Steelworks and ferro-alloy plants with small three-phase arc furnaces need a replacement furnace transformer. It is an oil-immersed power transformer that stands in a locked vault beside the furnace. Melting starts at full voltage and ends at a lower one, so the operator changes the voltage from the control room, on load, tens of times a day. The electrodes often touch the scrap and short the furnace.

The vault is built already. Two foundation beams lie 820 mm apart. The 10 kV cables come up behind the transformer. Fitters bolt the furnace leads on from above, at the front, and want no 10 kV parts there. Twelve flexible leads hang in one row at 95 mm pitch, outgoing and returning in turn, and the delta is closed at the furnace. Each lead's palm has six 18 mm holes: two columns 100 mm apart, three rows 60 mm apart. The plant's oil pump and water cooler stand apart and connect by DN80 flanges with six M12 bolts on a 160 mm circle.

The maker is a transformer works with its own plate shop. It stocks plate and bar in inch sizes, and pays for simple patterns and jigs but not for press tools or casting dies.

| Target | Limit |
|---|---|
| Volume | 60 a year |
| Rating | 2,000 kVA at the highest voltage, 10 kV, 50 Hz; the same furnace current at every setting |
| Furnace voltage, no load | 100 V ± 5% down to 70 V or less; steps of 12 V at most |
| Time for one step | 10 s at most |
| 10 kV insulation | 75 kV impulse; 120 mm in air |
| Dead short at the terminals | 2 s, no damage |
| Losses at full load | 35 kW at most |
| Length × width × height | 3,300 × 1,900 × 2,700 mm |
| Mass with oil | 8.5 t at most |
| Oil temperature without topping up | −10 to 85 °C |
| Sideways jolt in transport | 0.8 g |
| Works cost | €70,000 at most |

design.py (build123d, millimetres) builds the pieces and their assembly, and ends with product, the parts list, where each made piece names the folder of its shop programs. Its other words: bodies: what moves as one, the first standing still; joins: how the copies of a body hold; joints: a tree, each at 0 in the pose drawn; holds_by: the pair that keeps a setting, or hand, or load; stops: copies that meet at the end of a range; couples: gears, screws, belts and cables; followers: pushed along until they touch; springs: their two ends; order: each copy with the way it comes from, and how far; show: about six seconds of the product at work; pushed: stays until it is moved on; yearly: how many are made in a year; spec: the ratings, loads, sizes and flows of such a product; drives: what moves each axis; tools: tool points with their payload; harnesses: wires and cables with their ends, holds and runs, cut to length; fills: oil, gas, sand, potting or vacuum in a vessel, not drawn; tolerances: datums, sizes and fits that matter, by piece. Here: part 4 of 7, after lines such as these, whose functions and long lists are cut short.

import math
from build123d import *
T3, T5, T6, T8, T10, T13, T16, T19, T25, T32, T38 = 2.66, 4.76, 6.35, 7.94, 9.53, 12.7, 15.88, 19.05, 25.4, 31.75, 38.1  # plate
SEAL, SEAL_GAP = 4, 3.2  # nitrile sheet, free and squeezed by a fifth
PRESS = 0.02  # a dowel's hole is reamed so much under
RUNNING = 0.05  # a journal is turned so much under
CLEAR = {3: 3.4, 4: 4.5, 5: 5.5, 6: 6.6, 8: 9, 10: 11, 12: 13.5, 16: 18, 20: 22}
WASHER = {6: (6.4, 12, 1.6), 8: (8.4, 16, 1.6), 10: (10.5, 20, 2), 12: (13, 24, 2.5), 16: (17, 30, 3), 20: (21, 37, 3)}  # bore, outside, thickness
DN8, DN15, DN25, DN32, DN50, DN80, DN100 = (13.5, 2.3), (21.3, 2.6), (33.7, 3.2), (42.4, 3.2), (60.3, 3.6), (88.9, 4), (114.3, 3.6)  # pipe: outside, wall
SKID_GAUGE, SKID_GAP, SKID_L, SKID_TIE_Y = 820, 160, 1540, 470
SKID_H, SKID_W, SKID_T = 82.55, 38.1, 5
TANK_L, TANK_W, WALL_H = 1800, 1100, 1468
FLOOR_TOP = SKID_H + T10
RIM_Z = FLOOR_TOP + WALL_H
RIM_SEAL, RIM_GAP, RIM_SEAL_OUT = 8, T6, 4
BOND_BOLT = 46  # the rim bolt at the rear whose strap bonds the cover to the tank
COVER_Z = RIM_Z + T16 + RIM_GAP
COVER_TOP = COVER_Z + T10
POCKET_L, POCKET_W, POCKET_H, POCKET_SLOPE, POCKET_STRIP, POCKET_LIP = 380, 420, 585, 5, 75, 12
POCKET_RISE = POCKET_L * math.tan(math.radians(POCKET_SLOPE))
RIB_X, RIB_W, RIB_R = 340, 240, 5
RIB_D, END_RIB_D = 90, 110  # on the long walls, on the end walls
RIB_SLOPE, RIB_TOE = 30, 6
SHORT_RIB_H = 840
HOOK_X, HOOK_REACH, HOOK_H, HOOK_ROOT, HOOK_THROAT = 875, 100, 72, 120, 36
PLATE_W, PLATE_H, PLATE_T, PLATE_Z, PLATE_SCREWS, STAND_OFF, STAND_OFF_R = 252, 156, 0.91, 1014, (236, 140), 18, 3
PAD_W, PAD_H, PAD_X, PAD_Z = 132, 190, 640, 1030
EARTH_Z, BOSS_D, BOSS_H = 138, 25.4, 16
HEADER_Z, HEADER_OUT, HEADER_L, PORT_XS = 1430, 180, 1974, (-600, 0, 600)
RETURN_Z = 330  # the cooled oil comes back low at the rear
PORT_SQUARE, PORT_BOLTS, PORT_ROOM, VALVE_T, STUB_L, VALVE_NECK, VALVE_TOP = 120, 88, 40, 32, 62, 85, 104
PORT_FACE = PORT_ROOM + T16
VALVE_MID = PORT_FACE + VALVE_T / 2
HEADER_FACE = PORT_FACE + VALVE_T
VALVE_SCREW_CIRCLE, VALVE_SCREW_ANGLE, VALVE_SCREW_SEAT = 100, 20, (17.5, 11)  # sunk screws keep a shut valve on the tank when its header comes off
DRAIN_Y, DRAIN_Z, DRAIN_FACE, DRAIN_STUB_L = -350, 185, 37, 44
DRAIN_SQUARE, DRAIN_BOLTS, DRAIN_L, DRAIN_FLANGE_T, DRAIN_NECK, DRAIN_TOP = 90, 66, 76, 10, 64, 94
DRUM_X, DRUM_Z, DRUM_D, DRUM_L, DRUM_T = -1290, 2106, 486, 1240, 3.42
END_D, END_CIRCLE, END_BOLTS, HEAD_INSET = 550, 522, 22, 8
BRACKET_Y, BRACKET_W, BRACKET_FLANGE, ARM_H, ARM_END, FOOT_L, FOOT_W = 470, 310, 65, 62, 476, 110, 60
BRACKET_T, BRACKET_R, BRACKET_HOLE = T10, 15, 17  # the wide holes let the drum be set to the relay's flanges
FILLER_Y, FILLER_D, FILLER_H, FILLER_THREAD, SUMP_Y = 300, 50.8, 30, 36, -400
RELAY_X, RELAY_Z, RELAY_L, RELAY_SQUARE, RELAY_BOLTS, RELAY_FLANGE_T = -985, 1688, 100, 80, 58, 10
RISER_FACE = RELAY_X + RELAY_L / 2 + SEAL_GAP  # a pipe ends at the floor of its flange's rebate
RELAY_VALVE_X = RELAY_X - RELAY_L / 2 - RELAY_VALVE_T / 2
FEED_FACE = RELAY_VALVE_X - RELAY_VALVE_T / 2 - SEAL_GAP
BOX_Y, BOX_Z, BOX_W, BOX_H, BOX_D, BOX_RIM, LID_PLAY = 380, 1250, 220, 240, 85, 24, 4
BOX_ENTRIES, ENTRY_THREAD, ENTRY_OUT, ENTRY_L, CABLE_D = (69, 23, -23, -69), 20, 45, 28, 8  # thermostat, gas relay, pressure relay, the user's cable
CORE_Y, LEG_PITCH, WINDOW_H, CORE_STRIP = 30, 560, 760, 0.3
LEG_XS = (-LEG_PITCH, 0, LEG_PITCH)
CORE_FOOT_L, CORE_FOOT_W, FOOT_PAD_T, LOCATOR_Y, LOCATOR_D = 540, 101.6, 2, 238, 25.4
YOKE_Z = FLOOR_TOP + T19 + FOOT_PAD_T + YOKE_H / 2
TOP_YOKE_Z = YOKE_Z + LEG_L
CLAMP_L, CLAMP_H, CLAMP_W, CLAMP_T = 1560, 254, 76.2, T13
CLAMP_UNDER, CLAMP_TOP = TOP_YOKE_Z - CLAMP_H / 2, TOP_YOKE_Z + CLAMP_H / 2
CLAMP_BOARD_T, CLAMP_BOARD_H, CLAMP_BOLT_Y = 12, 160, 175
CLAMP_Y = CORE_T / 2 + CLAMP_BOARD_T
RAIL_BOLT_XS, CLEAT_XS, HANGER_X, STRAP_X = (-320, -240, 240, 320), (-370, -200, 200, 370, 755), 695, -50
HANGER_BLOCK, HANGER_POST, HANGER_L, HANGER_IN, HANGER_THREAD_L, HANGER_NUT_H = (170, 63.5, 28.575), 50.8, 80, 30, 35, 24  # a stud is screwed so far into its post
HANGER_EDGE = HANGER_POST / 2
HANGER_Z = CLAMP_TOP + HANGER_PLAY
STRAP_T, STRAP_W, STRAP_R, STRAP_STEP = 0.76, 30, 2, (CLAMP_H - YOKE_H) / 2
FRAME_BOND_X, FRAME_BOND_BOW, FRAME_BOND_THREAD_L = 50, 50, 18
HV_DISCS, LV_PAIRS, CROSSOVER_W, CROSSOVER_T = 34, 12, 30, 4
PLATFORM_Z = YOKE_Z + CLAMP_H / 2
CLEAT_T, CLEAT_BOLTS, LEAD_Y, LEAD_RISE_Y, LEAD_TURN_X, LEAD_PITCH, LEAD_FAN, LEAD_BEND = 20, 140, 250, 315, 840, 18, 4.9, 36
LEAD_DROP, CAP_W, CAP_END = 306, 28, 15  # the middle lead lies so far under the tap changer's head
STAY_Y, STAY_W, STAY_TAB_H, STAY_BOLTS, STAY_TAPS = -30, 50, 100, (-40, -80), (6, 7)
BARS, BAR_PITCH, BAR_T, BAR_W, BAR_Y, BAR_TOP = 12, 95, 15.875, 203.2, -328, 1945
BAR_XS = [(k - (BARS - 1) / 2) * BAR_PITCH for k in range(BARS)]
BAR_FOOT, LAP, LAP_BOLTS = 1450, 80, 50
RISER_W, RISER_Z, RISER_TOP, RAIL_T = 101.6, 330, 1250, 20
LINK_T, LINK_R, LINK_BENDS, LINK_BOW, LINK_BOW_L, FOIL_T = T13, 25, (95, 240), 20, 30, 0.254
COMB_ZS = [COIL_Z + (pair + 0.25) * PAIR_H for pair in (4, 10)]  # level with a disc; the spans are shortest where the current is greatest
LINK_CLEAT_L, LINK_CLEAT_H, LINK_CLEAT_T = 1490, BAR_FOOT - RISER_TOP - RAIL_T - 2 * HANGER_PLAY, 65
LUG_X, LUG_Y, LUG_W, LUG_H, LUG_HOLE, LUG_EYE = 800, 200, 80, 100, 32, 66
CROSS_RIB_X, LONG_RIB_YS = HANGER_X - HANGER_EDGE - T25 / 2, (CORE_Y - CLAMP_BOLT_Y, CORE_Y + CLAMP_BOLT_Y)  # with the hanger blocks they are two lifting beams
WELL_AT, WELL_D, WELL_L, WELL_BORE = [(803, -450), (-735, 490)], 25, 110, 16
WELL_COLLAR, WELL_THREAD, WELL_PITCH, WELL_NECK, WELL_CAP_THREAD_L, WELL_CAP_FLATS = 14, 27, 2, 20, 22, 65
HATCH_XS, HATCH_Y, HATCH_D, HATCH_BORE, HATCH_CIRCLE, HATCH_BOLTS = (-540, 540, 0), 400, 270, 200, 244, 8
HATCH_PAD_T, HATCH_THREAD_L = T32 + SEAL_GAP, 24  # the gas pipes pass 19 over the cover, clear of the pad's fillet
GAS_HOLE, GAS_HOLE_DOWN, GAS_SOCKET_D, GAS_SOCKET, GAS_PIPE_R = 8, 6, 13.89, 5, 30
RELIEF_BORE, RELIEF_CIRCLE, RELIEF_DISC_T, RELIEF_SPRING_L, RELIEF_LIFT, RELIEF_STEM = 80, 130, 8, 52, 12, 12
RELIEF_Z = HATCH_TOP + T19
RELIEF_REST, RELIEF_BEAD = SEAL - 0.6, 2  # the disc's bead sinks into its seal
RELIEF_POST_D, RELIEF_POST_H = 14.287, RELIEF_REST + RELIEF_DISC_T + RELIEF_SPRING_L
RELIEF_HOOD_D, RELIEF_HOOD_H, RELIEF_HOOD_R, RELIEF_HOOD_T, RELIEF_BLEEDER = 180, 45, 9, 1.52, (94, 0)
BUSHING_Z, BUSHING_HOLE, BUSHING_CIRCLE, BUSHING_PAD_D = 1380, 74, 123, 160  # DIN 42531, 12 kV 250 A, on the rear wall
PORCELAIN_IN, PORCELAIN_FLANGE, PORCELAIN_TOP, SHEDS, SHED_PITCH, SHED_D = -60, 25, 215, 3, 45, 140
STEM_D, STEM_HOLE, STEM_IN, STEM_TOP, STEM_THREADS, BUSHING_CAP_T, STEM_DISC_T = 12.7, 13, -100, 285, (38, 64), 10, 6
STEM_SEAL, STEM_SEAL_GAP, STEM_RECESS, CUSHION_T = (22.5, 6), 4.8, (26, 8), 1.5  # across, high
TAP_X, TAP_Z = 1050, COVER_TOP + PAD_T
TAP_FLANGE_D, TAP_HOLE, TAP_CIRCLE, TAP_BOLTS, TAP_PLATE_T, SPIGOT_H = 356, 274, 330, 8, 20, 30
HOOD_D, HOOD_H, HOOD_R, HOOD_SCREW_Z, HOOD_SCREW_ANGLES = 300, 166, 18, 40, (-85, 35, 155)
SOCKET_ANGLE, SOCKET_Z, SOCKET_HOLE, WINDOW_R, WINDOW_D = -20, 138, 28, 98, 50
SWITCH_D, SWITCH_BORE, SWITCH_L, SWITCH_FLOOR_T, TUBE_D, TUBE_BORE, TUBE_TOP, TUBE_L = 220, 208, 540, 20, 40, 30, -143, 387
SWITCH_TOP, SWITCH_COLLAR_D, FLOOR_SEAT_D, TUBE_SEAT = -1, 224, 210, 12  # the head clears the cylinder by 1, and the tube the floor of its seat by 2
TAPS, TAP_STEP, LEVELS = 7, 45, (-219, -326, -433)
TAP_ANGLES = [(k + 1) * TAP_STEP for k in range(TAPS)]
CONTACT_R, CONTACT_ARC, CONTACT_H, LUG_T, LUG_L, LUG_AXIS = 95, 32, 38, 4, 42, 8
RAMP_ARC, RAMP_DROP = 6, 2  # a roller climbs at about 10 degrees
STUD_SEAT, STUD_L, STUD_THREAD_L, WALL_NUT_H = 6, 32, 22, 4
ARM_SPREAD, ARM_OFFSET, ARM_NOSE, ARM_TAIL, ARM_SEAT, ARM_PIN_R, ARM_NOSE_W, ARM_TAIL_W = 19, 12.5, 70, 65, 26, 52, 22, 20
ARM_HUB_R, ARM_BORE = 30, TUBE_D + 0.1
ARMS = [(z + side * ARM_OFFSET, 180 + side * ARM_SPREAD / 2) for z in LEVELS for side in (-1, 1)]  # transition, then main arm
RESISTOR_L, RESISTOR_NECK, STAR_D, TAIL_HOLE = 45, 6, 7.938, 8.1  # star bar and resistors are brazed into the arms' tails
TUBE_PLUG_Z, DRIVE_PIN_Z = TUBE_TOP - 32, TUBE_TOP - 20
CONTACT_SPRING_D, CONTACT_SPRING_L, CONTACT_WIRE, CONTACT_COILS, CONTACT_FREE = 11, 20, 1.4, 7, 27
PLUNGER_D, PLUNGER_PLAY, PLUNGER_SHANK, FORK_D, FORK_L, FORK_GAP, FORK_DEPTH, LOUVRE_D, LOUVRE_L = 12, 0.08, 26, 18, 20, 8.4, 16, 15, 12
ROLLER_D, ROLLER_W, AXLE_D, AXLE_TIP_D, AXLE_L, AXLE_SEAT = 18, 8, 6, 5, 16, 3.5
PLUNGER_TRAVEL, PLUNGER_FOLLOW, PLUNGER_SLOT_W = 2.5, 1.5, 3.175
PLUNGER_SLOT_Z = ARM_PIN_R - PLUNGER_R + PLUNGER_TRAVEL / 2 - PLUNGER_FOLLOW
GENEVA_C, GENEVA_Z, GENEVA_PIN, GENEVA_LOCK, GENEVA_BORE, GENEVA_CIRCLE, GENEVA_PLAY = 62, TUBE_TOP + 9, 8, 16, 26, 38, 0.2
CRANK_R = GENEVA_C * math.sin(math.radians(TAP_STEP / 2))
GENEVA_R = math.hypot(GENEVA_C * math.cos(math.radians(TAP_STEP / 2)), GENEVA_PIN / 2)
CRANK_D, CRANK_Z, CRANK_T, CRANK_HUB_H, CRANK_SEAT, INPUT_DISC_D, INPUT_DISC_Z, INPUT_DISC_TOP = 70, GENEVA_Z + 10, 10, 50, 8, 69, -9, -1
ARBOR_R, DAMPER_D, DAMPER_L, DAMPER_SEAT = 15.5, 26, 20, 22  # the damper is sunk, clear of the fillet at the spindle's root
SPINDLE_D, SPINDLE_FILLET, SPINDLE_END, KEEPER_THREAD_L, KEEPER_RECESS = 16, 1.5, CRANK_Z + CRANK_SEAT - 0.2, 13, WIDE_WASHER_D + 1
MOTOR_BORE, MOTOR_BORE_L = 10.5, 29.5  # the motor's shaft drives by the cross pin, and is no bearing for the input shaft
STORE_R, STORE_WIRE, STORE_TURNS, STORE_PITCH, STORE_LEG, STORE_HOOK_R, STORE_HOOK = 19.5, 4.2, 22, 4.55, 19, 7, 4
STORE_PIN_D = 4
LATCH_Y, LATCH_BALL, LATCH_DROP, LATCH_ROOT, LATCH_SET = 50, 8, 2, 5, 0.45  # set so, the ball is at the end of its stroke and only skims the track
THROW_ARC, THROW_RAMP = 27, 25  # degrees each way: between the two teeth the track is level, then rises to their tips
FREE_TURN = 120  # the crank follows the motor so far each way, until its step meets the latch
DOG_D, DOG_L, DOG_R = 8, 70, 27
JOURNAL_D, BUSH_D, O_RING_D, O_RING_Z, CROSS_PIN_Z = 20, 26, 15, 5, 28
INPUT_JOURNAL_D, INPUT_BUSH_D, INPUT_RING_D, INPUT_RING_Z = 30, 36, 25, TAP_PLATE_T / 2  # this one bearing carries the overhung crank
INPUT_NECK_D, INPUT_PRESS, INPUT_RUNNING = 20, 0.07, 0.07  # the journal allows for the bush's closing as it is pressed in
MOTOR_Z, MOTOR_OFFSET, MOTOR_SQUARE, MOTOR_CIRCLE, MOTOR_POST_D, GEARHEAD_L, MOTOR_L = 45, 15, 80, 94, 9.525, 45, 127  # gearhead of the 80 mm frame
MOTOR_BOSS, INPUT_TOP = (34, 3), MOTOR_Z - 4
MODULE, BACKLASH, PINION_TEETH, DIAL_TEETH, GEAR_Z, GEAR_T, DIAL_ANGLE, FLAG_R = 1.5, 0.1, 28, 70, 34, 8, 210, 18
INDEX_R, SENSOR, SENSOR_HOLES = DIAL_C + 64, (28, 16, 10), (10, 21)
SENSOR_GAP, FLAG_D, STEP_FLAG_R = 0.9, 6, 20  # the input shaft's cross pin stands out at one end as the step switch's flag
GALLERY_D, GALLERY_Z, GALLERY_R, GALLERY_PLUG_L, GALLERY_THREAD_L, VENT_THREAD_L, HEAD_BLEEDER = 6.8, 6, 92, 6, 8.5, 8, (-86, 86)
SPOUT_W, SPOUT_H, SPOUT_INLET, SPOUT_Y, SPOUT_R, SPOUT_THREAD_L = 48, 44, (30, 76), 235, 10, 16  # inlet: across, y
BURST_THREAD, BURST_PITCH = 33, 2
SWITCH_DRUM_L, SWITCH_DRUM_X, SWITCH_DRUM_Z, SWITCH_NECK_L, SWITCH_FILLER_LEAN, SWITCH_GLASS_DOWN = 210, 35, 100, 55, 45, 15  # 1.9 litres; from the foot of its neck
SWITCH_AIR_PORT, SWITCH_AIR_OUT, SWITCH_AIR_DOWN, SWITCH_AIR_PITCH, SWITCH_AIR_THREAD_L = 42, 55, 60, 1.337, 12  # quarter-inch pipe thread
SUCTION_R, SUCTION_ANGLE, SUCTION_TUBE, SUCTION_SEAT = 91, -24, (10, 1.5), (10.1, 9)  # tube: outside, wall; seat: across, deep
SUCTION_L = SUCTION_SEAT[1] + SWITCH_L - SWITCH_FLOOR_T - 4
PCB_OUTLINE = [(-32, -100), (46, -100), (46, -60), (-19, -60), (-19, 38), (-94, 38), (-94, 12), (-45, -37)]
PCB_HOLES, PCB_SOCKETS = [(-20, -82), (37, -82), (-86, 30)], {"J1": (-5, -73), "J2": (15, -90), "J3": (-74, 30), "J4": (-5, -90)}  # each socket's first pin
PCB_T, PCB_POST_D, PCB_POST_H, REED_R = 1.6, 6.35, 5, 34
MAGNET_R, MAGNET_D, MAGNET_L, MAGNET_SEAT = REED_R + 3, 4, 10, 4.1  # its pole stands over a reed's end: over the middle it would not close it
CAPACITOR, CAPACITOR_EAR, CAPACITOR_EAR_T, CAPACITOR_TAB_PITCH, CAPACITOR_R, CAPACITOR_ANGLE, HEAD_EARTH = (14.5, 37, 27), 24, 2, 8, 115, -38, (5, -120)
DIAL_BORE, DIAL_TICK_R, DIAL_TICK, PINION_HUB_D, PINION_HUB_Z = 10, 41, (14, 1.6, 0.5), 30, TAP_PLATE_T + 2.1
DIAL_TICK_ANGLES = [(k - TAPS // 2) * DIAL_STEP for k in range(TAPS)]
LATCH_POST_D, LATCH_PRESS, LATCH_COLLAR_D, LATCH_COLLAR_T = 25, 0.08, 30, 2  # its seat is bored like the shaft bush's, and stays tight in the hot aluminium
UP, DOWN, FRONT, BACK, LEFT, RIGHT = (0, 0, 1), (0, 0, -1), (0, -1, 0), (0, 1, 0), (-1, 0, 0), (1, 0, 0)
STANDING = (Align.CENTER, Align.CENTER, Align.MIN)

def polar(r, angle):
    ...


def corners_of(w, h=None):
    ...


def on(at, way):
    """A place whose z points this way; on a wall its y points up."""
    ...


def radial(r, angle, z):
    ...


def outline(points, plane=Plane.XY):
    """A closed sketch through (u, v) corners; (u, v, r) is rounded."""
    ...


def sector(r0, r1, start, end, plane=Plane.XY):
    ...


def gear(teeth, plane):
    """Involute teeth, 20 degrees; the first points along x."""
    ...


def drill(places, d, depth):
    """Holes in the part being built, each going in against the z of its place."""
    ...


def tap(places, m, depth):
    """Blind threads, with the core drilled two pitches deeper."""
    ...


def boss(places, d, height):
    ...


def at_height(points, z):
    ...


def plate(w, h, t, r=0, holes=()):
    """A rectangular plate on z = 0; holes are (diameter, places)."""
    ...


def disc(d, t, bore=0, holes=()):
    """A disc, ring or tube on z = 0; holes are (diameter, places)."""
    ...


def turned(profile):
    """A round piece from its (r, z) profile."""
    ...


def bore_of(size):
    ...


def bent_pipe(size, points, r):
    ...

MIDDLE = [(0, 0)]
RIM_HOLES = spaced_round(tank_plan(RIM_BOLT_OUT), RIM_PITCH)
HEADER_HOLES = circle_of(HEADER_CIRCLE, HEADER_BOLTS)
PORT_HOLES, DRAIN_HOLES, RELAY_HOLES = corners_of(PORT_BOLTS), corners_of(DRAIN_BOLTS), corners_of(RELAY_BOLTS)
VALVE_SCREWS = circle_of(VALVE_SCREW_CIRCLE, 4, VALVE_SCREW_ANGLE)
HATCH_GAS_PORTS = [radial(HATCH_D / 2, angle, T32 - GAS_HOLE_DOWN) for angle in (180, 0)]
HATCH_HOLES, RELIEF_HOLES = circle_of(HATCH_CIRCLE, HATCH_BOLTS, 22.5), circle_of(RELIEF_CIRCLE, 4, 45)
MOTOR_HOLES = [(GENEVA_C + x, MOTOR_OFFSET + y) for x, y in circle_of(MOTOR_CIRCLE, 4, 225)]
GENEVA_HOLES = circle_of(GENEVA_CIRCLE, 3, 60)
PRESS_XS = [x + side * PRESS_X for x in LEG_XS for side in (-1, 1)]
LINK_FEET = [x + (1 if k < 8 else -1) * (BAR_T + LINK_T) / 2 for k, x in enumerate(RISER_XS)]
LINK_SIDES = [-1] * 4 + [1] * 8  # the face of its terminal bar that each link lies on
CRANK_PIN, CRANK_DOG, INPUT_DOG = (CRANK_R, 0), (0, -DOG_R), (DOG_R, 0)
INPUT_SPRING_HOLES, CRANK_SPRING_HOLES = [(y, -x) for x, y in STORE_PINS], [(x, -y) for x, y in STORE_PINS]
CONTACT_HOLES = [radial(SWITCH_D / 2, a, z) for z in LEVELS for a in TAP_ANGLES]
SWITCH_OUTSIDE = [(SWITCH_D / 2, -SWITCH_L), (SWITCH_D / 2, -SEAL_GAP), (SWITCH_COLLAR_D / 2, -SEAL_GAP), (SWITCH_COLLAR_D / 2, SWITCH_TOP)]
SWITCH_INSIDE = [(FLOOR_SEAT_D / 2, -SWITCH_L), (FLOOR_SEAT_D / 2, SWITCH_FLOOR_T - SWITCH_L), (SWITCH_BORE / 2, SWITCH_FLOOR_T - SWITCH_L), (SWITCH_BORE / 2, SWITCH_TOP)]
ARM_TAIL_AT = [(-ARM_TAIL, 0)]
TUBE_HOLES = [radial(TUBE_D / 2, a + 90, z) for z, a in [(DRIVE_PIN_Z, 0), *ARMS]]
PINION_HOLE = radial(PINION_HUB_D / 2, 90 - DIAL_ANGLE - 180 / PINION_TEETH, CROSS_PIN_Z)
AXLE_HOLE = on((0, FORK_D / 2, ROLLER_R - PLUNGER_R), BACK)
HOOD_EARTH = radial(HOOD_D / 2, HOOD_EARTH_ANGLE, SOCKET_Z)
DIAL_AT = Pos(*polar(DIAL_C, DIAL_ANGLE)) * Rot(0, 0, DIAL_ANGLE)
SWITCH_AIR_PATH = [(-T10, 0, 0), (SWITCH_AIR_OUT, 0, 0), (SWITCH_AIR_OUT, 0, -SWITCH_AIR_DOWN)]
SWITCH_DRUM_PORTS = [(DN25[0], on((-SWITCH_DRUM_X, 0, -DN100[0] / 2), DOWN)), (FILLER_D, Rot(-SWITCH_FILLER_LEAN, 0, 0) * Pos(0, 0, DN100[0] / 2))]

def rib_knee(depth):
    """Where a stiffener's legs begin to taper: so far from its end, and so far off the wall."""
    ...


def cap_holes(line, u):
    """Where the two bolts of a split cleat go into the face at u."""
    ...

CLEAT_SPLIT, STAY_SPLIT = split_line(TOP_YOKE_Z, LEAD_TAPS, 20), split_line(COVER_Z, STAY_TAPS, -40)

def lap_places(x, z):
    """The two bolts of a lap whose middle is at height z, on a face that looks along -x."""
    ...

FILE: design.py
def make_switch_breather_pipe():
    return bent_pipe(DN8, SWITCH_AIR_PATH, GAS_PIPE_R)


def make_switch_breather():
    r = DN8[0] / 2
    return turned([(r, 10), (12, 10), (12, -6), (30, -12), (30, -22), (27, -22), (27, -85), (30, -85), (30, -92), (20, -94), (20, -112, 5), (4, -112), (4, 0), (r, 0)])

def screw_in_fitting(thread, length, flats, body):
    """A fitting on a sealing collar and a hexagon; body is the (r, z) profile above them."""
    with BuildPart() as part:
        add(turned([(0, -length), (thread / 2, -length), (thread / 2, 0), (thread / 2 + 3, 0), (thread / 2 + 3, 4), *body]))
        with BuildSketch(Plane.XY.offset(3)):
            RegularPolygon(flats / 2, 6, major_radius=False)
        extrude(amount=9)
    return part.part


def make_sight_glass():
    return screw_in_fitting(FILLER_THREAD, 9, 41, [(15, 4), (15, 14, 1), (0, 14)])


def make_bursting_disc():
    return screw_in_fitting(BURST_THREAD, 12, 41, [(17, 4), (17, 30), (14, 30), (14, 13), (0, 13)])


def make_pressure_relay():
    return screw_in_fitting(ENTRY_THREAD, 12, 27, [(12, 4), (12, 14), (22, 14), (22, 62, 4), (10, 62), (10, 80, 3), (0, 80)])


def make_shaft_bush():
    r, bore = BUSH_D / 2 + 0.02, JOURNAL_D / 2
    return turned([(bore + 0.6, 0), (r - 0.5, 0), (r, 1.5), (r, TAP_PLATE_T), (16, TAP_PLATE_T), (16, TAP_PLATE_T + 2), (bore, TAP_PLATE_T + 2), (bore, 1.5)])


def make_input_bush():
    r, bore = (INPUT_BUSH_D + INPUT_PRESS) / 2, INPUT_JOURNAL_D / 2
    return turned([(bore + 0.6, 0), (r - 0.5, 0), (r, 1.5), (r, TAP_PLATE_T), (bore, TAP_PLATE_T), (bore, 1.5)])


def journal(d, ring_d, ring_z, shoulder, top):
    """The profile of a shaft from its shoulder under the head plate upward, with its O-ring groove."""
    r, floor = d / 2, ring_d / 2
    return [(r, shoulder), (r, ring_z - 2), (floor, ring_z - 2), (floor, ring_z + 2), (r, ring_z + 2), (r, top - 1), (r - 1, top)]


def make_input_shaft():
    """Its disc winds the store spring; the crank runs free on the spindle below."""
    r, shoulder, neck = (SPINDLE_D - RUNNING) / 2, CRANK_Z + CRANK_HUB_H + 0.2, INPUT_NECK_D / 2
    with BuildPart() as part:
        revolve(outline([(0, SPINDLE_END), (r - 0.3, SPINDLE_END), (r, SPINDLE_END + 0.6), (r, shoulder, SPINDLE_FILLET), (ARBOR_R, shoulder), (ARBOR_R, INPUT_DISC_Z),
                         (INPUT_DISC_D / 2, INPUT_DISC_Z), (INPUT_DISC_D / 2, INPUT_DISC_TOP),
                         *journal(INPUT_JOURNAL_D - INPUT_RUNNING, INPUT_RING_D, INPUT_RING_Z, INPUT_DISC_TOP, TAP_PLATE_T + 1),
                         (neck, TAP_PLATE_T + 1), (neck, INPUT_TOP - 1), (neck - 1, INPUT_TOP), (0, INPUT_TOP)], Plane.XZ), Axis.Z)
        drill([(0, 0, INPUT_TOP)], MOTOR_BORE, MOTOR_BORE_L)
        drill([on((neck, 0, CROSS_PIN_Z), RIGHT)], 4 - PRESS, INPUT_NECK_D)
        drill(at_height(INPUT_SPRING_HOLES, INPUT_DISC_TOP), STORE_PIN_D - PRESS, INPUT_DISC_TOP - INPUT_DISC_Z)
        drill([(*INPUT_DOG, INPUT_DISC_TOP)], DOG_D - PRESS, INPUT_DISC_TOP - INPUT_DISC_Z)
        tap([on((0, 0, SPINDLE_END), DOWN)], 6, KEEPER_THREAD_L)
    return part.part


def make_store_spring():
    """It is wound to 3.3 N m, 490 MPa either way, when the dogs free the crank, and throws the selector one tap on with 4.7 J in about 65 ms. Each leg is hooked between two pins."""
    run_out = 0.5

    def leg(root, way):
        corner = root + Vector(way) * (STORE_LEG + STORE_HOOK_R - run_out)
        return [root, corner, corner + Vector(LEFT) * (STORE_HOOK_R + STORE_HOOK)]

    with BuildPart() as part:
        with BuildLine() as path:
            coil = Helix(STORE_PITCH, STORE_TURNS * STORE_PITCH, STORE_R)
            first = leg(coil @ 0 - (coil % 0) * run_out, FRONT)
            FilletPolyline(*first[::-1], coil @ 0, radius=STORE_HOOK_R)
            FilletPolyline(coil @ 1, *leg(coil @ 1 + (coil % 1) * run_out, BACK), radius=STORE_HOOK_R)
        with BuildSketch(Plane(origin=first[-1], z_dir=RIGHT)):
            Circle(STORE_WIRE / 2)
        sweep(path=path.wire())
    return part.part


def crank_blank():
    """Hub, disc and lock ring, recessed from above for the damper and from below for the keeper washer."""
    bore, seat, recess, low = SPINDLE_D / 2, (DAMPER_D - PRESS) / 2, KEEPER_RECESS / 2, GENEVA_Z - CRANK_Z
    return turned([(recess, low), (GENEVA_LOCK, low), (GENEVA_LOCK, 0), (CRANK_D / 2, 0), (CRANK_D / 2, CRANK_T), (ARBOR_R, CRANK_T), (ARBOR_R, CRANK_HUB_H),
                   (seat, CRANK_HUB_H), (seat, CRANK_HUB_H - DAMPER_SEAT), (bore, CRANK_HUB_H - DAMPER_SEAT), (bore, CRANK_SEAT), (recess, CRANK_SEAT)])


def make_geneva_crank():
    """Its pin drives the wheel once a turn; its lobe locks the wheel for the other 225 degrees, in which the damper brings the crank to rest after its throw."""
    floor = CRANK_D / 2 - LATCH_DROP
    with BuildPart() as part:
        add(crank_blank())
        drill([(GENEVA_C, 0)], 2 * GENEVA_R + 2, CRANK_Z - GENEVA_Z)
        with BuildSketch():  # the latch's track, with a step at each end
            with BuildLine(mode=Mode.PRIVATE):
                track = CenterArc((0, 0), floor + LATCH_ROOT, 90 - FREE_TURN, 2 * FREE_TURN)
            SlotArc(track, 2 * LATCH_ROOT)
        extrude(amount=CRANK_T, mode=Mode.SUBTRACT)
        x, y = polar(floor / math.cos(math.radians(THROW_RAMP)), THROW_ARC + THROW_RAMP - 90)  # the ball must not brake the throw
        extrude(outline([(-x, -CRANK_D), (-x, y), (0, -floor / math.cos(math.radians(THROW_ARC)), floor), (x, y), (x, -CRANK_D)]), CRANK_T, mode=Mode.SUBTRACT)
        drill([(*CRANK_PIN, CRANK_T)], GENEVA_PIN - PRESS, CRANK_T)
        drill(at_height(CRANK_SPRING_HOLES, CRANK_T), STORE_PIN_D - PRESS, CRANK_T)
        drill([(*CRANK_DOG, CRANK_T)], DOG_D - PRESS, CRANK_T)
    return part.part


def make_crank_damper():
    """Drags on the input shaft's spindle, so that the thrown crank cannot swing back into the wheel."""
    return disc(DAMPER_D, DAMPER_L, SPINDLE_D)


def make_geneva_wheel():
    """Six slots for seven taps: beyond the end taps the crank's pin meets the whole rim."""
    with BuildPart() as part:
        with BuildSketch():
            Circle(GENEVA_R)
            with Locations(*[polar(GENEVA_C, a - 180) for a in TAP_ANGLES]):
                Circle(GENEVA_LOCK + GENEVA_PLAY, mode=Mode.SUBTRACT)
            with Locations(*[Rot(0, 0, a - 180 + TAP_STEP / 2) * Pos(GENEVA_C, 0) for a in TAP_ANGLES[:-1]]):
                SlotCenterToCenter(2 * CRANK_R + 1, GENEVA_PIN + 2 * GENEVA_PLAY, mode=Mode.SUBTRACT)
        extrude(amount=T8)
        drill([(0, 0, T8)], GENEVA_BORE, T8)
        drill(at_height(GENEVA_HOLES, T8), CLEAR[6], T8)
    return part.part


def make_main_shaft():
    r, seat, top = TUBE_BORE / 2 - 0.18, (GENEVA_BORE - RUNNING) / 2, GEAR_Z + GEAR_T + 1
    with BuildPart() as part:
        revolve(outline([(0, TUBE_PLUG_Z), (r - 1, TUBE_PLUG_Z), (r, TUBE_PLUG_Z + 2), (r, TUBE_TOP), (25, TUBE_TOP), (25, GENEVA_Z), (seat, GENEVA_Z), (seat, -0.2),
                         *journal(JOURNAL_D - RUNNING, O_RING_D, O_RING_Z, -0.2, top), (0, top)], Plane.XZ), Axis.Z)
        drill(at_height(GENEVA_HOLES, GENEVA_Z), 6, GENEVA_Z - TUBE_TOP)
        drill([on((0, TUBE_D / 2, DRIVE_PIN_Z), BACK)], 6 - PRESS, TUBE_D)
        drill([on((0, JOURNAL_D / 2, CROSS_PIN_Z), BACK)], 4 - PRESS, JOURNAL_D)
    return part.part


def make_latch_post():
    """Pressed through the head plate from above, down to its collar."""
    r, seat, flange, top = LATCH_POST_D / 2, (BUSH_D + LATCH_PRESS) / 2, LATCH_COLLAR_D / 2, TAP_PLATE_T + LATCH_COLLAR_T
    with BuildPart() as part:
        revolve(outline([(0, CRANK_Z - 7), (r - 1, CRANK_Z - 7), (r, CRANK_Z - 6), (r, -3), (seat, 0), (seat, TAP_PLATE_T),
                         (flange, TAP_PLATE_T), (flange, top), (0, top)], Plane.XZ), Axis.Z)
        drill([on((0, r, CRANK_Z + CRANK_T / 2), BACK)], 12, LATCH_POST_D)
    return part.part


def make_latch_body():
    return turned([(3.7, 0), (6, 0), (6, 26), (0, 26), (0, 7.9), (4.05, 7.9), (4.05, 0.5)])


def make_latch_ball():
    with BuildPart() as part:
        Sphere(LATCH_BALL / 2)
    return part.part


def make_motor_case():
    with BuildPart() as part:
        with BuildSketch():
            with Locations((0, MOTOR_OFFSET)):
                RectangleRounded(MOTOR_SQUARE, MOTOR_SQUARE, 6)
        extrude(amount=GEARHEAD_L)
        boss([(0, MOTOR_OFFSET, GEARHEAD_L)], MOTOR_SQUARE - 2, MOTOR_L - GEARHEAD_L)
        fillet(part.edges().sort_by(Axis.Z)[-1], 5)
        drill([(x - GENEVA_C, y, GEARHEAD_L) for x, y in MOTOR_HOLES], CLEAR[5], GEARHEAD_L)
        boss([on((0, 0, 0), DOWN)], *MOTOR_BOSS)
        drill([on((0, 0, -MOTOR_BOSS[1]), DOWN)], 10.05, 20.1 + MOTOR_BOSS[1])
    return part.part


def make_motor_shaft():
    with BuildPart() as part:
        boss([(0, 0, -32)], 9.98, 52)
        drill([on((0, 5, CROSS_PIN_Z - MOTOR_Z), BACK)], 4, 10)  # ordered with this cross hole
    return part.part


def make_motor_post():
    return disc(MOTOR_POST_D, MOTOR_Z - TAP_PLATE_T, CLEAR[5])


def make_dial_pinion():
    with BuildPart() as part:
        extrude(gear(PINION_TEETH, Plane.XY.offset(GEAR_Z)), GEAR_T)
        boss([(0, 0, PINION_HUB_Z)], PINION_HUB_D, GEAR_Z - PINION_HUB_Z)
        drill([(0, 0, GEAR_Z + GEAR_T)], JOURNAL_D, 30)
        drill([PINION_HOLE], 4, PINION_HUB_D)
    return part.part


def make_dial_wheel():
    """A tick for each tap, read against the index pin through the hood's window."""
    top = GEAR_Z + GEAR_T
    with BuildPart() as part:
        extrude(gear(DIAL_TEETH, Plane.XY.offset(GEAR_Z)), GEAR_T)
        drill([(0, 0, top)], DIAL_BORE, GEAR_T)
        drill([(FLAG_R, 0, top)], FLAG_D - PRESS, GEAR_T)
        drill([(-MAGNET_R, 0, top)], MAGNET_SEAT, GEAR_T)
        with BuildSketch(Plane.XY.offset(top)):
            with Locations(*[Rot(0, 0, a) * Pos(DIAL_TICK_R, 0) for a in DIAL_TICK_ANGLES]):
                SlotOverall(*DIAL_TICK[:2])
        extrude(amount=-DIAL_TICK[2], mode=Mode.SUBTRACT)
    return part.part


def make_dial_post():
    t, top = TAP_PLATE_T, GEAR_Z + GEAR_T + 0.2
    with BuildPart() as part:
        revolve(outline([(0, t - 12), (4.5, t - 12), (5.02, t - 11), (5.02, t), (9, t), (9, GEAR_Z), (4.95, GEAR_Z), (4.95, top), (0, top)], Plane.XZ), Axis.Z)
        tap([(0, 0, top)], 6, KEEPER_THREAD_L)
    return part.part


def make_position_sensor():
    with BuildPart() as part:
        Box(*SENSOR, align=(Align.MIN, Align.CENTER, Align.MIN))
        drill([(x, 0, SENSOR[2]) for x in SENSOR_HOLES], CLEAR[3], SENSOR[2])
    return part.part


def make_position_board():
    """Under the dial's magnet a reed switch for each tap tells the controller the position; the step and end switches plug in here."""
    with BuildPart() as part:
        extrude(outline([(*p, 3) for p in PCB_OUTLINE]), PCB_T)
        drill(at_height(PCB_HOLES, PCB_T), 3.2, PCB_T)
    return part.part


def make_board_post():
    return disc(PCB_POST_D, PCB_POST_H, CLEAR[3])


def make_motor_capacitor():
    with BuildPart() as part:
        with BuildSketch():
            RectangleRounded(*CAPACITOR[:2], 2)
        extrude(amount=CAPACITOR[2])
        with BuildSketch():
            with Locations((0, CAPACITOR_EAR / 2)):
                SlotCenterToCenter(CAPACITOR_EAR, 10, rotation=90)
        extrude(amount=CAPACITOR_EAR_T)
        drill([(0, CAPACITOR_EAR, CAPACITOR_EAR_T)], CLEAR[4], CAPACITOR_EAR_T)
    return part.part


def make_switch_cylinder():
    """Its collar lies on the ring, and its floor against a shoulder."""
    with BuildPart() as part:
        add(turned(SWITCH_OUTSIDE + SWITCH_INSIDE[::-1]))
        drill(CONTACT_HOLES, 8.2, 10)
    return part.part


def make_switch_floor():
    r, t, seat = FLOOR_SEAT_D / 2 - 0.1, SWITCH_FLOOR_T, TUBE_D / 2 + 0.1
    return turned([(0, 0), (r, 0), (r, t), (seat + 1, t), (seat, t - 1), (seat, t - TUBE_SEAT), (0, t - TUBE_SEAT)])


def make_switch_tube():
    with BuildPart() as part:
        boss([(0, 0, TUBE_TOP - TUBE_L)], TUBE_D, TUBE_L)
        drill([(0, 0, TUBE_TOP)], TUBE_BORE, TUBE_L)
        drill(TUBE_HOLES, 6, TUBE_D)
    return part.part


def make_suction_tube():
    """Stands where no contact passes; the arced oil is pumped off the cylinder's floor through it."""
    return disc(SUCTION_TUBE[0], SUCTION_L, bore_of(SUCTION_TUBE))


def make_fixed_contact():
    """Ramps at both ends lead the rollers on, and take the arc."""
    half = CONTACT_ARC / 2
    with BuildPart() as part:
        extrude(sector(CONTACT_R, SWITCH_BORE / 2, -half, half), CONTACT_H / 2, both=True)
        for s in (-1, 1):
            ramp = [polar(CONTACT_R + out, s * angle) for out, angle in ((0, half - RAMP_ARC), (RAMP_DROP, half), (RAMP_DROP, half + 1), (-RAMP_DROP, half))]
            extrude(outline(ramp), CONTACT_H, both=True, mode=Mode.SUBTRACT)
        drill([radial(SWITCH_BORE / 2, 0, 0)], 8.1, STUD_SEAT)
    return part.part


def make_contact_stud():
    """Brazed into its contact; one nut holds and seals it in the wall, a second holds the lug."""
    return disc(8, STUD_L)


def make_contact_arm():
    with BuildPart() as part:
        with BuildSketch() as plan:
            Circle(ARM_HUB_R)
            Rectangle(ARM_NOSE, ARM_NOSE_W, align=(Align.MIN, Align.CENTER))
            with Locations((-ARM_TAIL / 2, 0)):
                SlotCenterToCenter(ARM_TAIL, ARM_TAIL_W)
            fillet([v for v in plan.vertices() if TUBE_D / 2 < abs(v.X) < ARM_HUB_R], 8)
            Circle(ARM_BORE / 2, mode=Mode.SUBTRACT)
        extrude(amount=T19 / 2, both=True)
        drill([radial(ARM_NOSE, 0, 0)], PLUNGER_D, ARM_NOSE - ARM_SEAT)
        drill([radial(ARM_NOSE, 0, 0)], LOUVRE_D - PRESS, LOUVRE_L + 1)
        drill([radial(ARM_HUB_R, 90, 0)], 6 - PRESS, 2 * ARM_HUB_R)
        drill([(ARM_PIN_R, 0, T19 / 2)], 3 - PRESS, T19)
        drill(at_height(ARM_TAIL_AT, T19 / 2), TAIL_HOLE, T19)
    return part.part


def make_contact_sleeve():
    """Its sprung louvres take the current from the sliding plunger; drawn as they bear on it."""
    return disc(LOUVRE_D, LOUVRE_L, PLUNGER_D - PLUNGER_PLAY)


def plunger_blank():
    r, head, top = (PLUNGER_D - PLUNGER_PLAY) / 2, FORK_D / 2, PLUNGER_SHANK + FORK_L
    return turned([(0, 0), (r - 0.4, 0), (r, 1), (r, PLUNGER_SHANK), (head, PLUNGER_SHANK), (head, top), (0, top)])


def make_contact_plunger():
    """Its fork carries the roller; the slot lets it follow 1.5 mm of wear on its pin."""
    with BuildPart() as part:
        add(plunger_blank())
        with BuildSketch(Plane.XZ):
            with Locations((0, PLUNGER_SLOT_Z)):
                SlotCenterToCenter(PLUNGER_TRAVEL, PLUNGER_SLOT_W, rotation=90)
        extrude(amount=PLUNGER_D / 2, both=True, mode=Mode.SUBTRACT)
        with Locations((0, 0, PLUNGER_SHANK + FORK_L - FORK_DEPTH)):
            Box(2 * FORK_D, FORK_GAP, FORK_DEPTH, align=STANDING, mode=Mode.SUBTRACT)
        drill([AXLE_HOLE], AXLE_TIP_D, FORK_D)
        drill([AXLE_HOLE], AXLE_D, FORK_D / 2)
    return part.part


def make_contact_roller():
    return disc(ROLLER_D, ROLLER_W, AXLE_D)


def make_roller_axle():
    """Pressed into both cheeks of the fork. The roller runs free on it, and the contact spring's whole force closes the current's path between them."""
    r, tip, seat, shoulder = (AXLE_D - RUNNING) / 2, AXLE_TIP_D / 2 + PRESS, AXLE_D / 2 + PRESS, (AXLE_L - FORK_GAP) / 2
    return turned([(0, 0), (tip - 0.3, 0), (tip, 0.5), (tip, shoulder), (r, shoulder), (r, AXLE_L - AXLE_SEAT - 0.3), (seat, AXLE_L - AXLE_SEAT), (seat, AXLE_L), (0, AXLE_L)])


def make_contact_spring():  # presses with 44 N
    return disc(CONTACT_SPRING_D, CONTACT_SPRING_L, CONTACT_SPRING_D - 2 * CONTACT_WIRE)


def make_star_bar():
    """Joins the three main arms: the star point of the high-voltage winding."""
    return disc(STAR_D, LEVELS[0] - LEVELS[-1] + 2 * ARM_OFFSET + T19 + RESISTOR_L + 2 * RESISTOR_NECK)


def make_transition_resistor():
    r, root, end = STAR_D / 2, -RESISTOR_NECK - 15, RESISTOR_L + RESISTOR_NECK
    return turned([(0, root), (r, root), (r, 0), (13, 0, 2), (13, RESISTOR_L, 2), (r, RESISTOR_L), (r, end), (0, end)])


def make_resistor_strap():
    span = 2 * ARM_TAIL * math.sin(math.radians(ARM_SPREAD / 2))
    return plate(16, span + 16, T3, 6, [(8, [(0, -span / 2), (0, span / 2)])])


# ================================================================ where each copy stands
OVER = Rot(180, 0, 0)
HALF_TURN = Rot(0, 0, 180)
SIDES = (-1, 1)


def spread(frames, points=MIDDLE, z=0, turn=Location()):
    """In each frame, a place at each point at height z."""
    return [frame * Pos(x, y, z) * turn for frame in (frames if isinstance(frames, list) else [frames]) for x, y in points]


def seal_on(frames, z=0, points=MIDDLE):
    """A gasket on the face at z, drawn at its free thickness about the middle of its gap."""
    return spread(frames, points, z - (SEAL - SEAL_GAP) / 2)


def front_wall(x, z):
    return on((x, -TANK_W / 2, z), FRONT)


def rear_wall(x, z):
    return on((x, TANK_W / 2, z), BACK)


def rib_ends(rib, depth, height=WALL_H):
    taper, knee = rib_knee(depth)
    return [rib * turn * Pos(0, height / 2 - taper, knee) * Rot(-RIB_SLOPE, 0, 0) for turn in (Location(), HALF_TURN)]


WALL_MID = FLOOR_TOP + WALL_H / 2
SKID_XS = [side * SKID_GAUGE / 2 for side in SIDES]
POCKET_SIDES = [on((TANK_L / 2, y, RIM_Z - POCKET_H), FRONT) for y in (T6 - POCKET_W / 2, POCKET_W / 2)]
RIBS = [wall(side * RIB_X, WALL_MID) for wall in (front_wall, rear_wall) for side in SIDES]
DEEP_RIB = on((-TANK_L / 2, 0, WALL_MID), LEFT)
SHORT_RIB = on((TANK_L / 2, 0, FLOOR_TOP + SHORT_RIB_H / 2), RIGHT)
HEADERS = [front_wall(0, HEADER_Z), rear_wall(0, RETURN_Z)]
PORTS = spread(HEADERS, [(x, 0) for x in PORT_XS])
HEADER_ENDS = [header * Pos(side * HEADER_L / 2, 0, HEADER_OUT) * Rot(0, side * 90, 0) for header in HEADERS for side in SIDES]
DRAIN = on((TANK_L / 2 + DRAIN_FACE, DRAIN_Y, DRAIN_Z), RIGHT)
COVER = Pos(0, 0, COVER_TOP)
HATCHES = spread(COVER, [(x, HATCH_Y) for x in HATCH_XS])
RELIEF = Pos(HATCH_XS[2], HATCH_Y, RELIEF_Z)
DRUM = Pos(DRUM_X, 0, DRUM_Z)
DRUM_END = on((DRUM_X, -DRUM_L / 2, DRUM_Z), FRONT)
GAUGE = DRUM_END * Pos(0, 0, T13) * Rot(0, 180, 0)  # the inner face of the gauge plate
BRACKET_FEET = [COVER * Pos(DRUM_X + ARM_END - FOOT_L / 2, 0) * turn * Pos(0, BRACKET_T + FOOT_W / 2 - BRACKET_Y) for turn in (Location(), HALF_TURN)]
FEED, RISER = on((FEED_FACE, 0, RELAY_Z), LEFT) * Rot(0, 0, 90), on((RISER_FACE, 0, RELAY_Z), RIGHT)
RELAY_VALVE = on((RELAY_VALVE_X, 0, RELAY_Z), RIGHT) * Rot(0, 0, -90)
BOX = on((-TANK_L / 2 - STAND_OFF, BOX_Y, BOX_Z), LEFT)
BOX_FLOOR = BOX * Pos(0, T5 - BOX_H / 2, BOX_D / 2) * Rot(90, 0, 0)
LID_Z = BOX_D + T6 + SEAL_GAP
STAY = on((LEAD_TURN_X, STAY_Y + CLEAT_T / 2, COVER_Z), FRONT)
LEGS = [Pos(x, CORE_Y, 0) for x in LEG_XS]
YOKE_FACES = [on((0, CORE_Y + way[1] * CLAMP_Y, z), way) for z in (YOKE_Z, TOP_YOKE_Z) for way in (FRONT, BACK)]
CLAMPS = [Pos(0, CORE_Y, z) * turn * Pos(0, CLAMP_Y, 0) for z in (YOKE_Z, TOP_YOKE_Z) for turn in (HALF_TURN, Location())]
CORE = Pos(0, CORE_Y, 0)
FRAME_BOND = CORE * Pos(FRAME_BOND_X, CLAMP_BOLT_Y, CLAMP_TOP) * HALF_TURN
PRESS_AT = [(x, side * CLAMP_BOLT_Y) for side in SIDES for x in PRESS_XS]
HANGERS_AT = [(i * HANGER_X, j * CLAMP_BOLT_Y) for i in SIDES for j in SIDES]
RAIL_ZS = (PLATFORM_Z - CLAMP_T - RAIL_T, CLAMP_UNDER + CLAMP_T)
RAIL_BOLTS_AT = [(x, side * CLAMP_BOLT_Y) for side in SIDES for x in RAIL_BOLT_XS]
CLEATS = [on((x - CLEAT_T / 2, CORE_Y, TOP_YOKE_Z), RIGHT) for x in CLEAT_XS]
CLEAT_BOLTS_AT = [(CLAMP_BOLT_Y, side * CLEAT_BOLTS / 2) for side in SIDES]
CAP_BOLTS_AT = [cleat * at for cleat in CLEATS for at in cap_holes(CLEAT_SPLIT, LEAD_Y + CAP_W)] + [STAY * at for at in cap_holes(STAY_SPLIT, CAP_W)]
LEAD_RAIL = CORE * Pos(0, 0, RAIL_ZS[1])
# The disc pairs of a phase feed its two circuits in turn, so every other one lies turned over; outgoing and returning risers alternate
PAIRS = [(leg, k) for leg in range(len(LEGS)) for k in range(LV_PAIRS)]
LINKS = [Pos(x, BAR_Y, RISER_TOP - LAP) * (HALF_TURN if k < 4 else Location()) for k, x in enumerate(LINK_FEET)]
LINK_CLEATS = [on((0, BAR_Y - way[1] * LINK_CLEAT_T, RISER_TOP), way) for way in (BACK, FRONT)]
COMBS = [Pos(0, BAR_Y, z - RAIL_T / 2) for z in COMB_ZS]
LAPS = [Pos(x + min(side, 0) * LINK_T, BAR_Y, BAR_FOOT) * at for x, side in zip(BAR_XS, LINK_SIDES) for at in lap_places(-BAR_T / 2, LAP / 2)]
BOARD = Pos(0, BAR_Y, 0)
GLANDS = [Pos(x, BAR_Y, 0) for x in BAR_XS]
BUSHINGS = [rear_wall(x, BUSHING_Z) * Pos(0, 0, T10) for x in LEG_XS]
BUSHING_HALVES = [at * turn for turn in (Location(), HALF_TURN) for at in BUSHINGS]
STEM_NUT_Z, CAP_TOP = PORCELAIN_IN - STEM_DISC_T, PORCELAIN_TOP + CUSHION_T + BUSHING_CAP_T
CHANGER = Pos(TAP_X, 0, TAP_Z)
INPUT = CHANGER * Pos(GENEVA_C, 0, 0)
INPUT_SHAFT = INPUT * Rot(0, 0, 90)
DIAL = CHANGER * DIAL_AT
SWITCH_NECK = CHANGER * Pos(0, SPOUT_Y, SPOUT_H + SEAL_GAP)
SWITCH_DRUM = SWITCH_NECK * Pos(SWITCH_DRUM_X, 0, SWITCH_DRUM_Z)
SWITCH_DRUM_ENDS = [SWITCH_DRUM * on((way[0] * SWITCH_DRUM_L / 2, 0, 0), way) for way in (LEFT, RIGHT)]
SWITCH_AIR = SWITCH_DRUM * Pos(SWITCH_DRUM_L / 2 + T10, 0, SWITCH_AIR_PORT)
FILLERS = spread([DRUM * Pos(0, FILLER_Y, DRUM_D / 2), SWITCH_DRUM * SWITCH_DRUM_PORTS[1][1]], z=-10)
CONTACTS = [CHANGER * Pos(0, 0, z) * Rot(0, 0, a) for z in LEVELS for a in TAP_ANGLES]
TERMINALS = [at * radial(SWITCH_D / 2, 0, 0) for at in CONTACTS]
LUG_TURNS = (0, 0, 30, 180, 180, 180, 180)  # each lug points the way that its lead comes
ARMS_AT = [CHANGER * Pos(0, 0, z) * Rot(0, 0, a) for z, a in ARMS]
SOCKET = CHANGER * radial(HOOD_D / 2, SOCKET_ANGLE, SOCKET_Z)
HOOD_STUD = CHANGER * HOOD_EARTH * Pos(0, 0, -T3 - 0.05) * OVER
LATCH = INPUT * on((0, CRANK_D / 2, CRANK_Z + CRANK_T / 2), BACK)

PLACE = {
    # tank
    "Skid channel": [Pos(x, 0, SKID_H / 2) * turn * Pos(SKID_GAP / 2, 0, 0) for x in SKID_XS for turn in (HALF_TURN, Location())],
    "Skid tie": [on((x, side * SKID_TIE_Y, SKID_H / 2), (0, side, 0)) for x in SKID_XS for side in SIDES],
    "Tank floor": [Pos(0, 0, SKID_H)],
    "Locator pin": spread(CORE, [(x, side * LOCATOR_Y) for x in SKID_XS for side in SIDES], FLOOR_TOP),
    "Front wall": spread(front_wall(0, WALL_MID), z=-T6),
    "Rear wall": spread(rear_wall(0, WALL_MID), z=-T6),
    "Left wall": [Pos(-TANK_L / 2, 0, FLOOR_TOP) * HALF_TURN],
    "Right wall": [Pos(TANK_L / 2, 0, FLOOR_TOP)],
    "Pocket side": POCKET_SIDES,
    "Pocket strip": POCKET_SIDES,
    "Pocket end": [on((TANK_L / 2 + POCKET_L - T6, 0, RIM_Z - (POCKET_H - POCKET_RISE) / 2), RIGHT)],
    "Pocket floor": [Pos(TANK_L / 2, 0, RIM_Z - POCKET_H) * Rot(0, -POCKET_SLOPE, 0)],
    "Tank rim": [Pos(0, 0, RIM_Z)],
    "Gasket stop": [Pos(0, 0, COVER_Z - RIM_GAP / 2) * turn for turn in (Location(), OVER)],
    "Stiffener": RIBS,
    "Deep stiffener": [DEEP_RIB],
    "Short stiffener": [SHORT_RIB],
    "Stiffener end": [end for rib in RIBS for end in rib_ends(rib, RIB_D)],
    "Deep stiffener end": rib_ends(DEEP_RIB, END_RIB_D) + rib_ends(SHORT_RIB, END_RIB_D, SHORT_RIB_H),
    "Lifting hook": [turn * on((x, TANK_W / 2, RIM_Z), RIGHT) for turn in (HALF_TURN, Location()) for x in (-HOOK_X - T19, HOOK_X)],
    "Plate holder": [front_wall(0, PLATE_Z)],
    "Rating plate": spread(front_wall(0, PLATE_Z), z=STAND_OFF),
    "Plate screw": spread(front_wall(0, PLATE_Z), corners_of(*PLATE_SCREWS), STAND_OFF + PLATE_T),
    "Instrument pad": [front_wall(PAD_X, PAD_Z), BOX * Pos(0, 0, -STAND_OFF)],
    "Tapped boss": [front_wall(0, EARTH_Z), DRUM * on((0, SUMP_Y, DRUM_T - DRUM_D / 2), DOWN)],
    "Earth washer": spread(front_wall(0, EARTH_Z), z=BOSS_H),
    "Earth bolt": spread(front_wall(0, EARTH_Z), z=BOSS_H + WASHER[12][2]),
    # headers and drain
    "Port stub": spread(PORTS, z=PORT_FACE - SEAL_GAP - STUB_L) + spread(PORTS, z=HEADER_FACE + SEAL_GAP),
    "Tank flange": spread(PORTS, z=PORT_ROOM),
    "Port flange": spread(PORTS, MIDDLE, HEADER_FACE + T16, OVER),
    "Port gasket": seal_on(PORTS, PORT_FACE - SEAL_GAP) + seal_on(PORTS, HEADER_FACE),
    "Port valve body": spread(PORTS, z=VALVE_MID),
    "Port valve disc": spread(PORTS, z=VALVE_MID),
    "Valve screw": spread(PORTS, VALVE_SCREWS, VALVE_MID + VALVE_T / 2 - VALVE_SCREW_SEAT[1]),
    "Port bolt": spread(PORTS, PORT_HOLES, HEADER_FACE + T16),
    "Header pipe": spread(HEADERS, z=HEADER_OUT),
    "Header flange": spread(HEADER_ENDS, z=-T19),
    "Header gasket": seal_on(HEADER_ENDS, -SEAL_GAP),
    "Header blank": HEADER_ENDS,
    "Header bolt": spread(HEADER_ENDS, HEADER_HOLES, T8),
    "Header nut": spread(HEADER_ENDS, HEADER_HOLES, -T19, OVER),
    "Drain stub": spread(DRAIN, z=-SEAL_GAP - DRAIN_STUB_L),
    "Drain flange": spread(DRAIN, z=-T13),
    "Drain gasket": seal_on(DRAIN, -SEAL_GAP) + seal_on(DRAIN, DRAIN_L),
    "Drain valve body": spread(DRAIN, z=DRAIN_L / 2),
    "Drain valve plug": spread(DRAIN, z=DRAIN_L / 2),
    "Drain blank": spread(DRAIN, MIDDLE, DRAIN_L + T10, OVER),
    "Drain bolt": spread(DRAIN, DRAIN_HOLES, DRAIN_FLANGE_T),
    "Drain blank bolt": spread(DRAIN, DRAIN_HOLES, DRAIN_L + T10),
    # cover
    "Rim gasket": [Pos(0, 0, COVER_Z - (RIM_GAP + RIM_SEAL) / 2)],
    "Tank cover": [Pos(0, 0, COVER_Z)],
    "Cross rib": [on((side * CROSS_RIB_X - T25 / 2, 0, COVER_Z), RIGHT) for side in SIDES],
    "Long rib": [on((0, y + T25 / 2, COVER_Z), FRONT) for y in LONG_RIB_YS],
    "Rim bond": spread(COVER, [RIM_HOLES[BOND_BOLT]]),
    "Rim bolt": [Pos(x, y, COVER_TOP + STRAP_T * (k == BOND_BOLT)) for k, (x, y) in enumerate(RIM_HOLES)],
    "Rim nut": [Pos(x, y, RIM_Z - STRAP_T * (k == BOND_BOLT)) * OVER for k, (x, y) in enumerate(RIM_HOLES)],
    "Cover lug": [on((i * LUG_X, CORE_Y + j * LUG_Y + T16 / 2, COVER_TOP + LUG_H / 2), FRONT) for i in SIDES for j in SIDES],
    "Hanger block": [CORE * Pos(x, y, COVER_Z - HANGER_BLOCK[2]) * (HALF_TURN if x < 0 else Location()) * Pos(HANGER_BLOCK[0] / 2 - HANGER_EDGE, 0, 0) for x, y in HANGERS_AT],
    "Hanger post": spread(CORE, HANGERS_AT, HANGER_Z),
    "Thermometer well": spread(COVER, WELL_AT),
    "Well cap": spread(COVER, WELL_AT[:1], WELL_COLLAR),
    "Oil thermostat": spread(COVER, WELL_AT[1:], WELL_COLLAR, Rot(0, 0, 90)),
    "Hatch pad": HATCHES[::2],
    "End hatch pad": [HATCHES[1]],
    "Hatch link pipe": [hatch * HATCH_GAS_PORTS[1] * Pos(0, 0, -GAS_SOCKET) for hatch in HATCHES[::2]],
    "Hatch gas pipe": [COVER],
    "Frame gas pipe": [COVER],
    "Hatch gasket": spread(HATCHES, z=T32),
    "Hatch plate": spread(HATCHES[:2], z=HATCH_PAD_T),
    "Hatch bolt": spread(HATCHES[:2], HATCH_HOLES, HATCH_PAD_T + T10),
    "Relief seat": spread(RELIEF, z=-T19),
    "Relief seat bolt": spread(RELIEF, HATCH_HOLES),
    "Relief seal": [RELIEF],
    "Relief disc": spread(RELIEF, z=RELIEF_REST),
    "Relief spring": spread(RELIEF, z=RELIEF_REST + RELIEF_DISC_T),
    "Relief post": spread(RELIEF, RELIEF_HOLES),
    "Relief bridge": spread(RELIEF, z=RELIEF_POST_H),
    "Relief hood": spread(RELIEF, z=RELIEF_POST_H + T6),
    "Bridge bolt": spread(RELIEF, RELIEF_HOLES, RELIEF_POST_H + T6 + RELIEF_HOOD_T),
    "Bleed screw": [*spread(HATCHES[:2], z=HATCH_PAD_T + T10), RELIEF * Pos(*RELIEF_BLEEDER),  # where air gathers
                    CHANGER * Pos(*HEAD_BLEEDER, TAP_PLATE_T)],
    # conservator
    "Conservator shell": [DRUM],
    "Conservator back": [DRUM * on((0, DRUM_L / 2 - HEAD_INSET - T6, 0), BACK)],
    "Conservator ring": [DRUM_END],
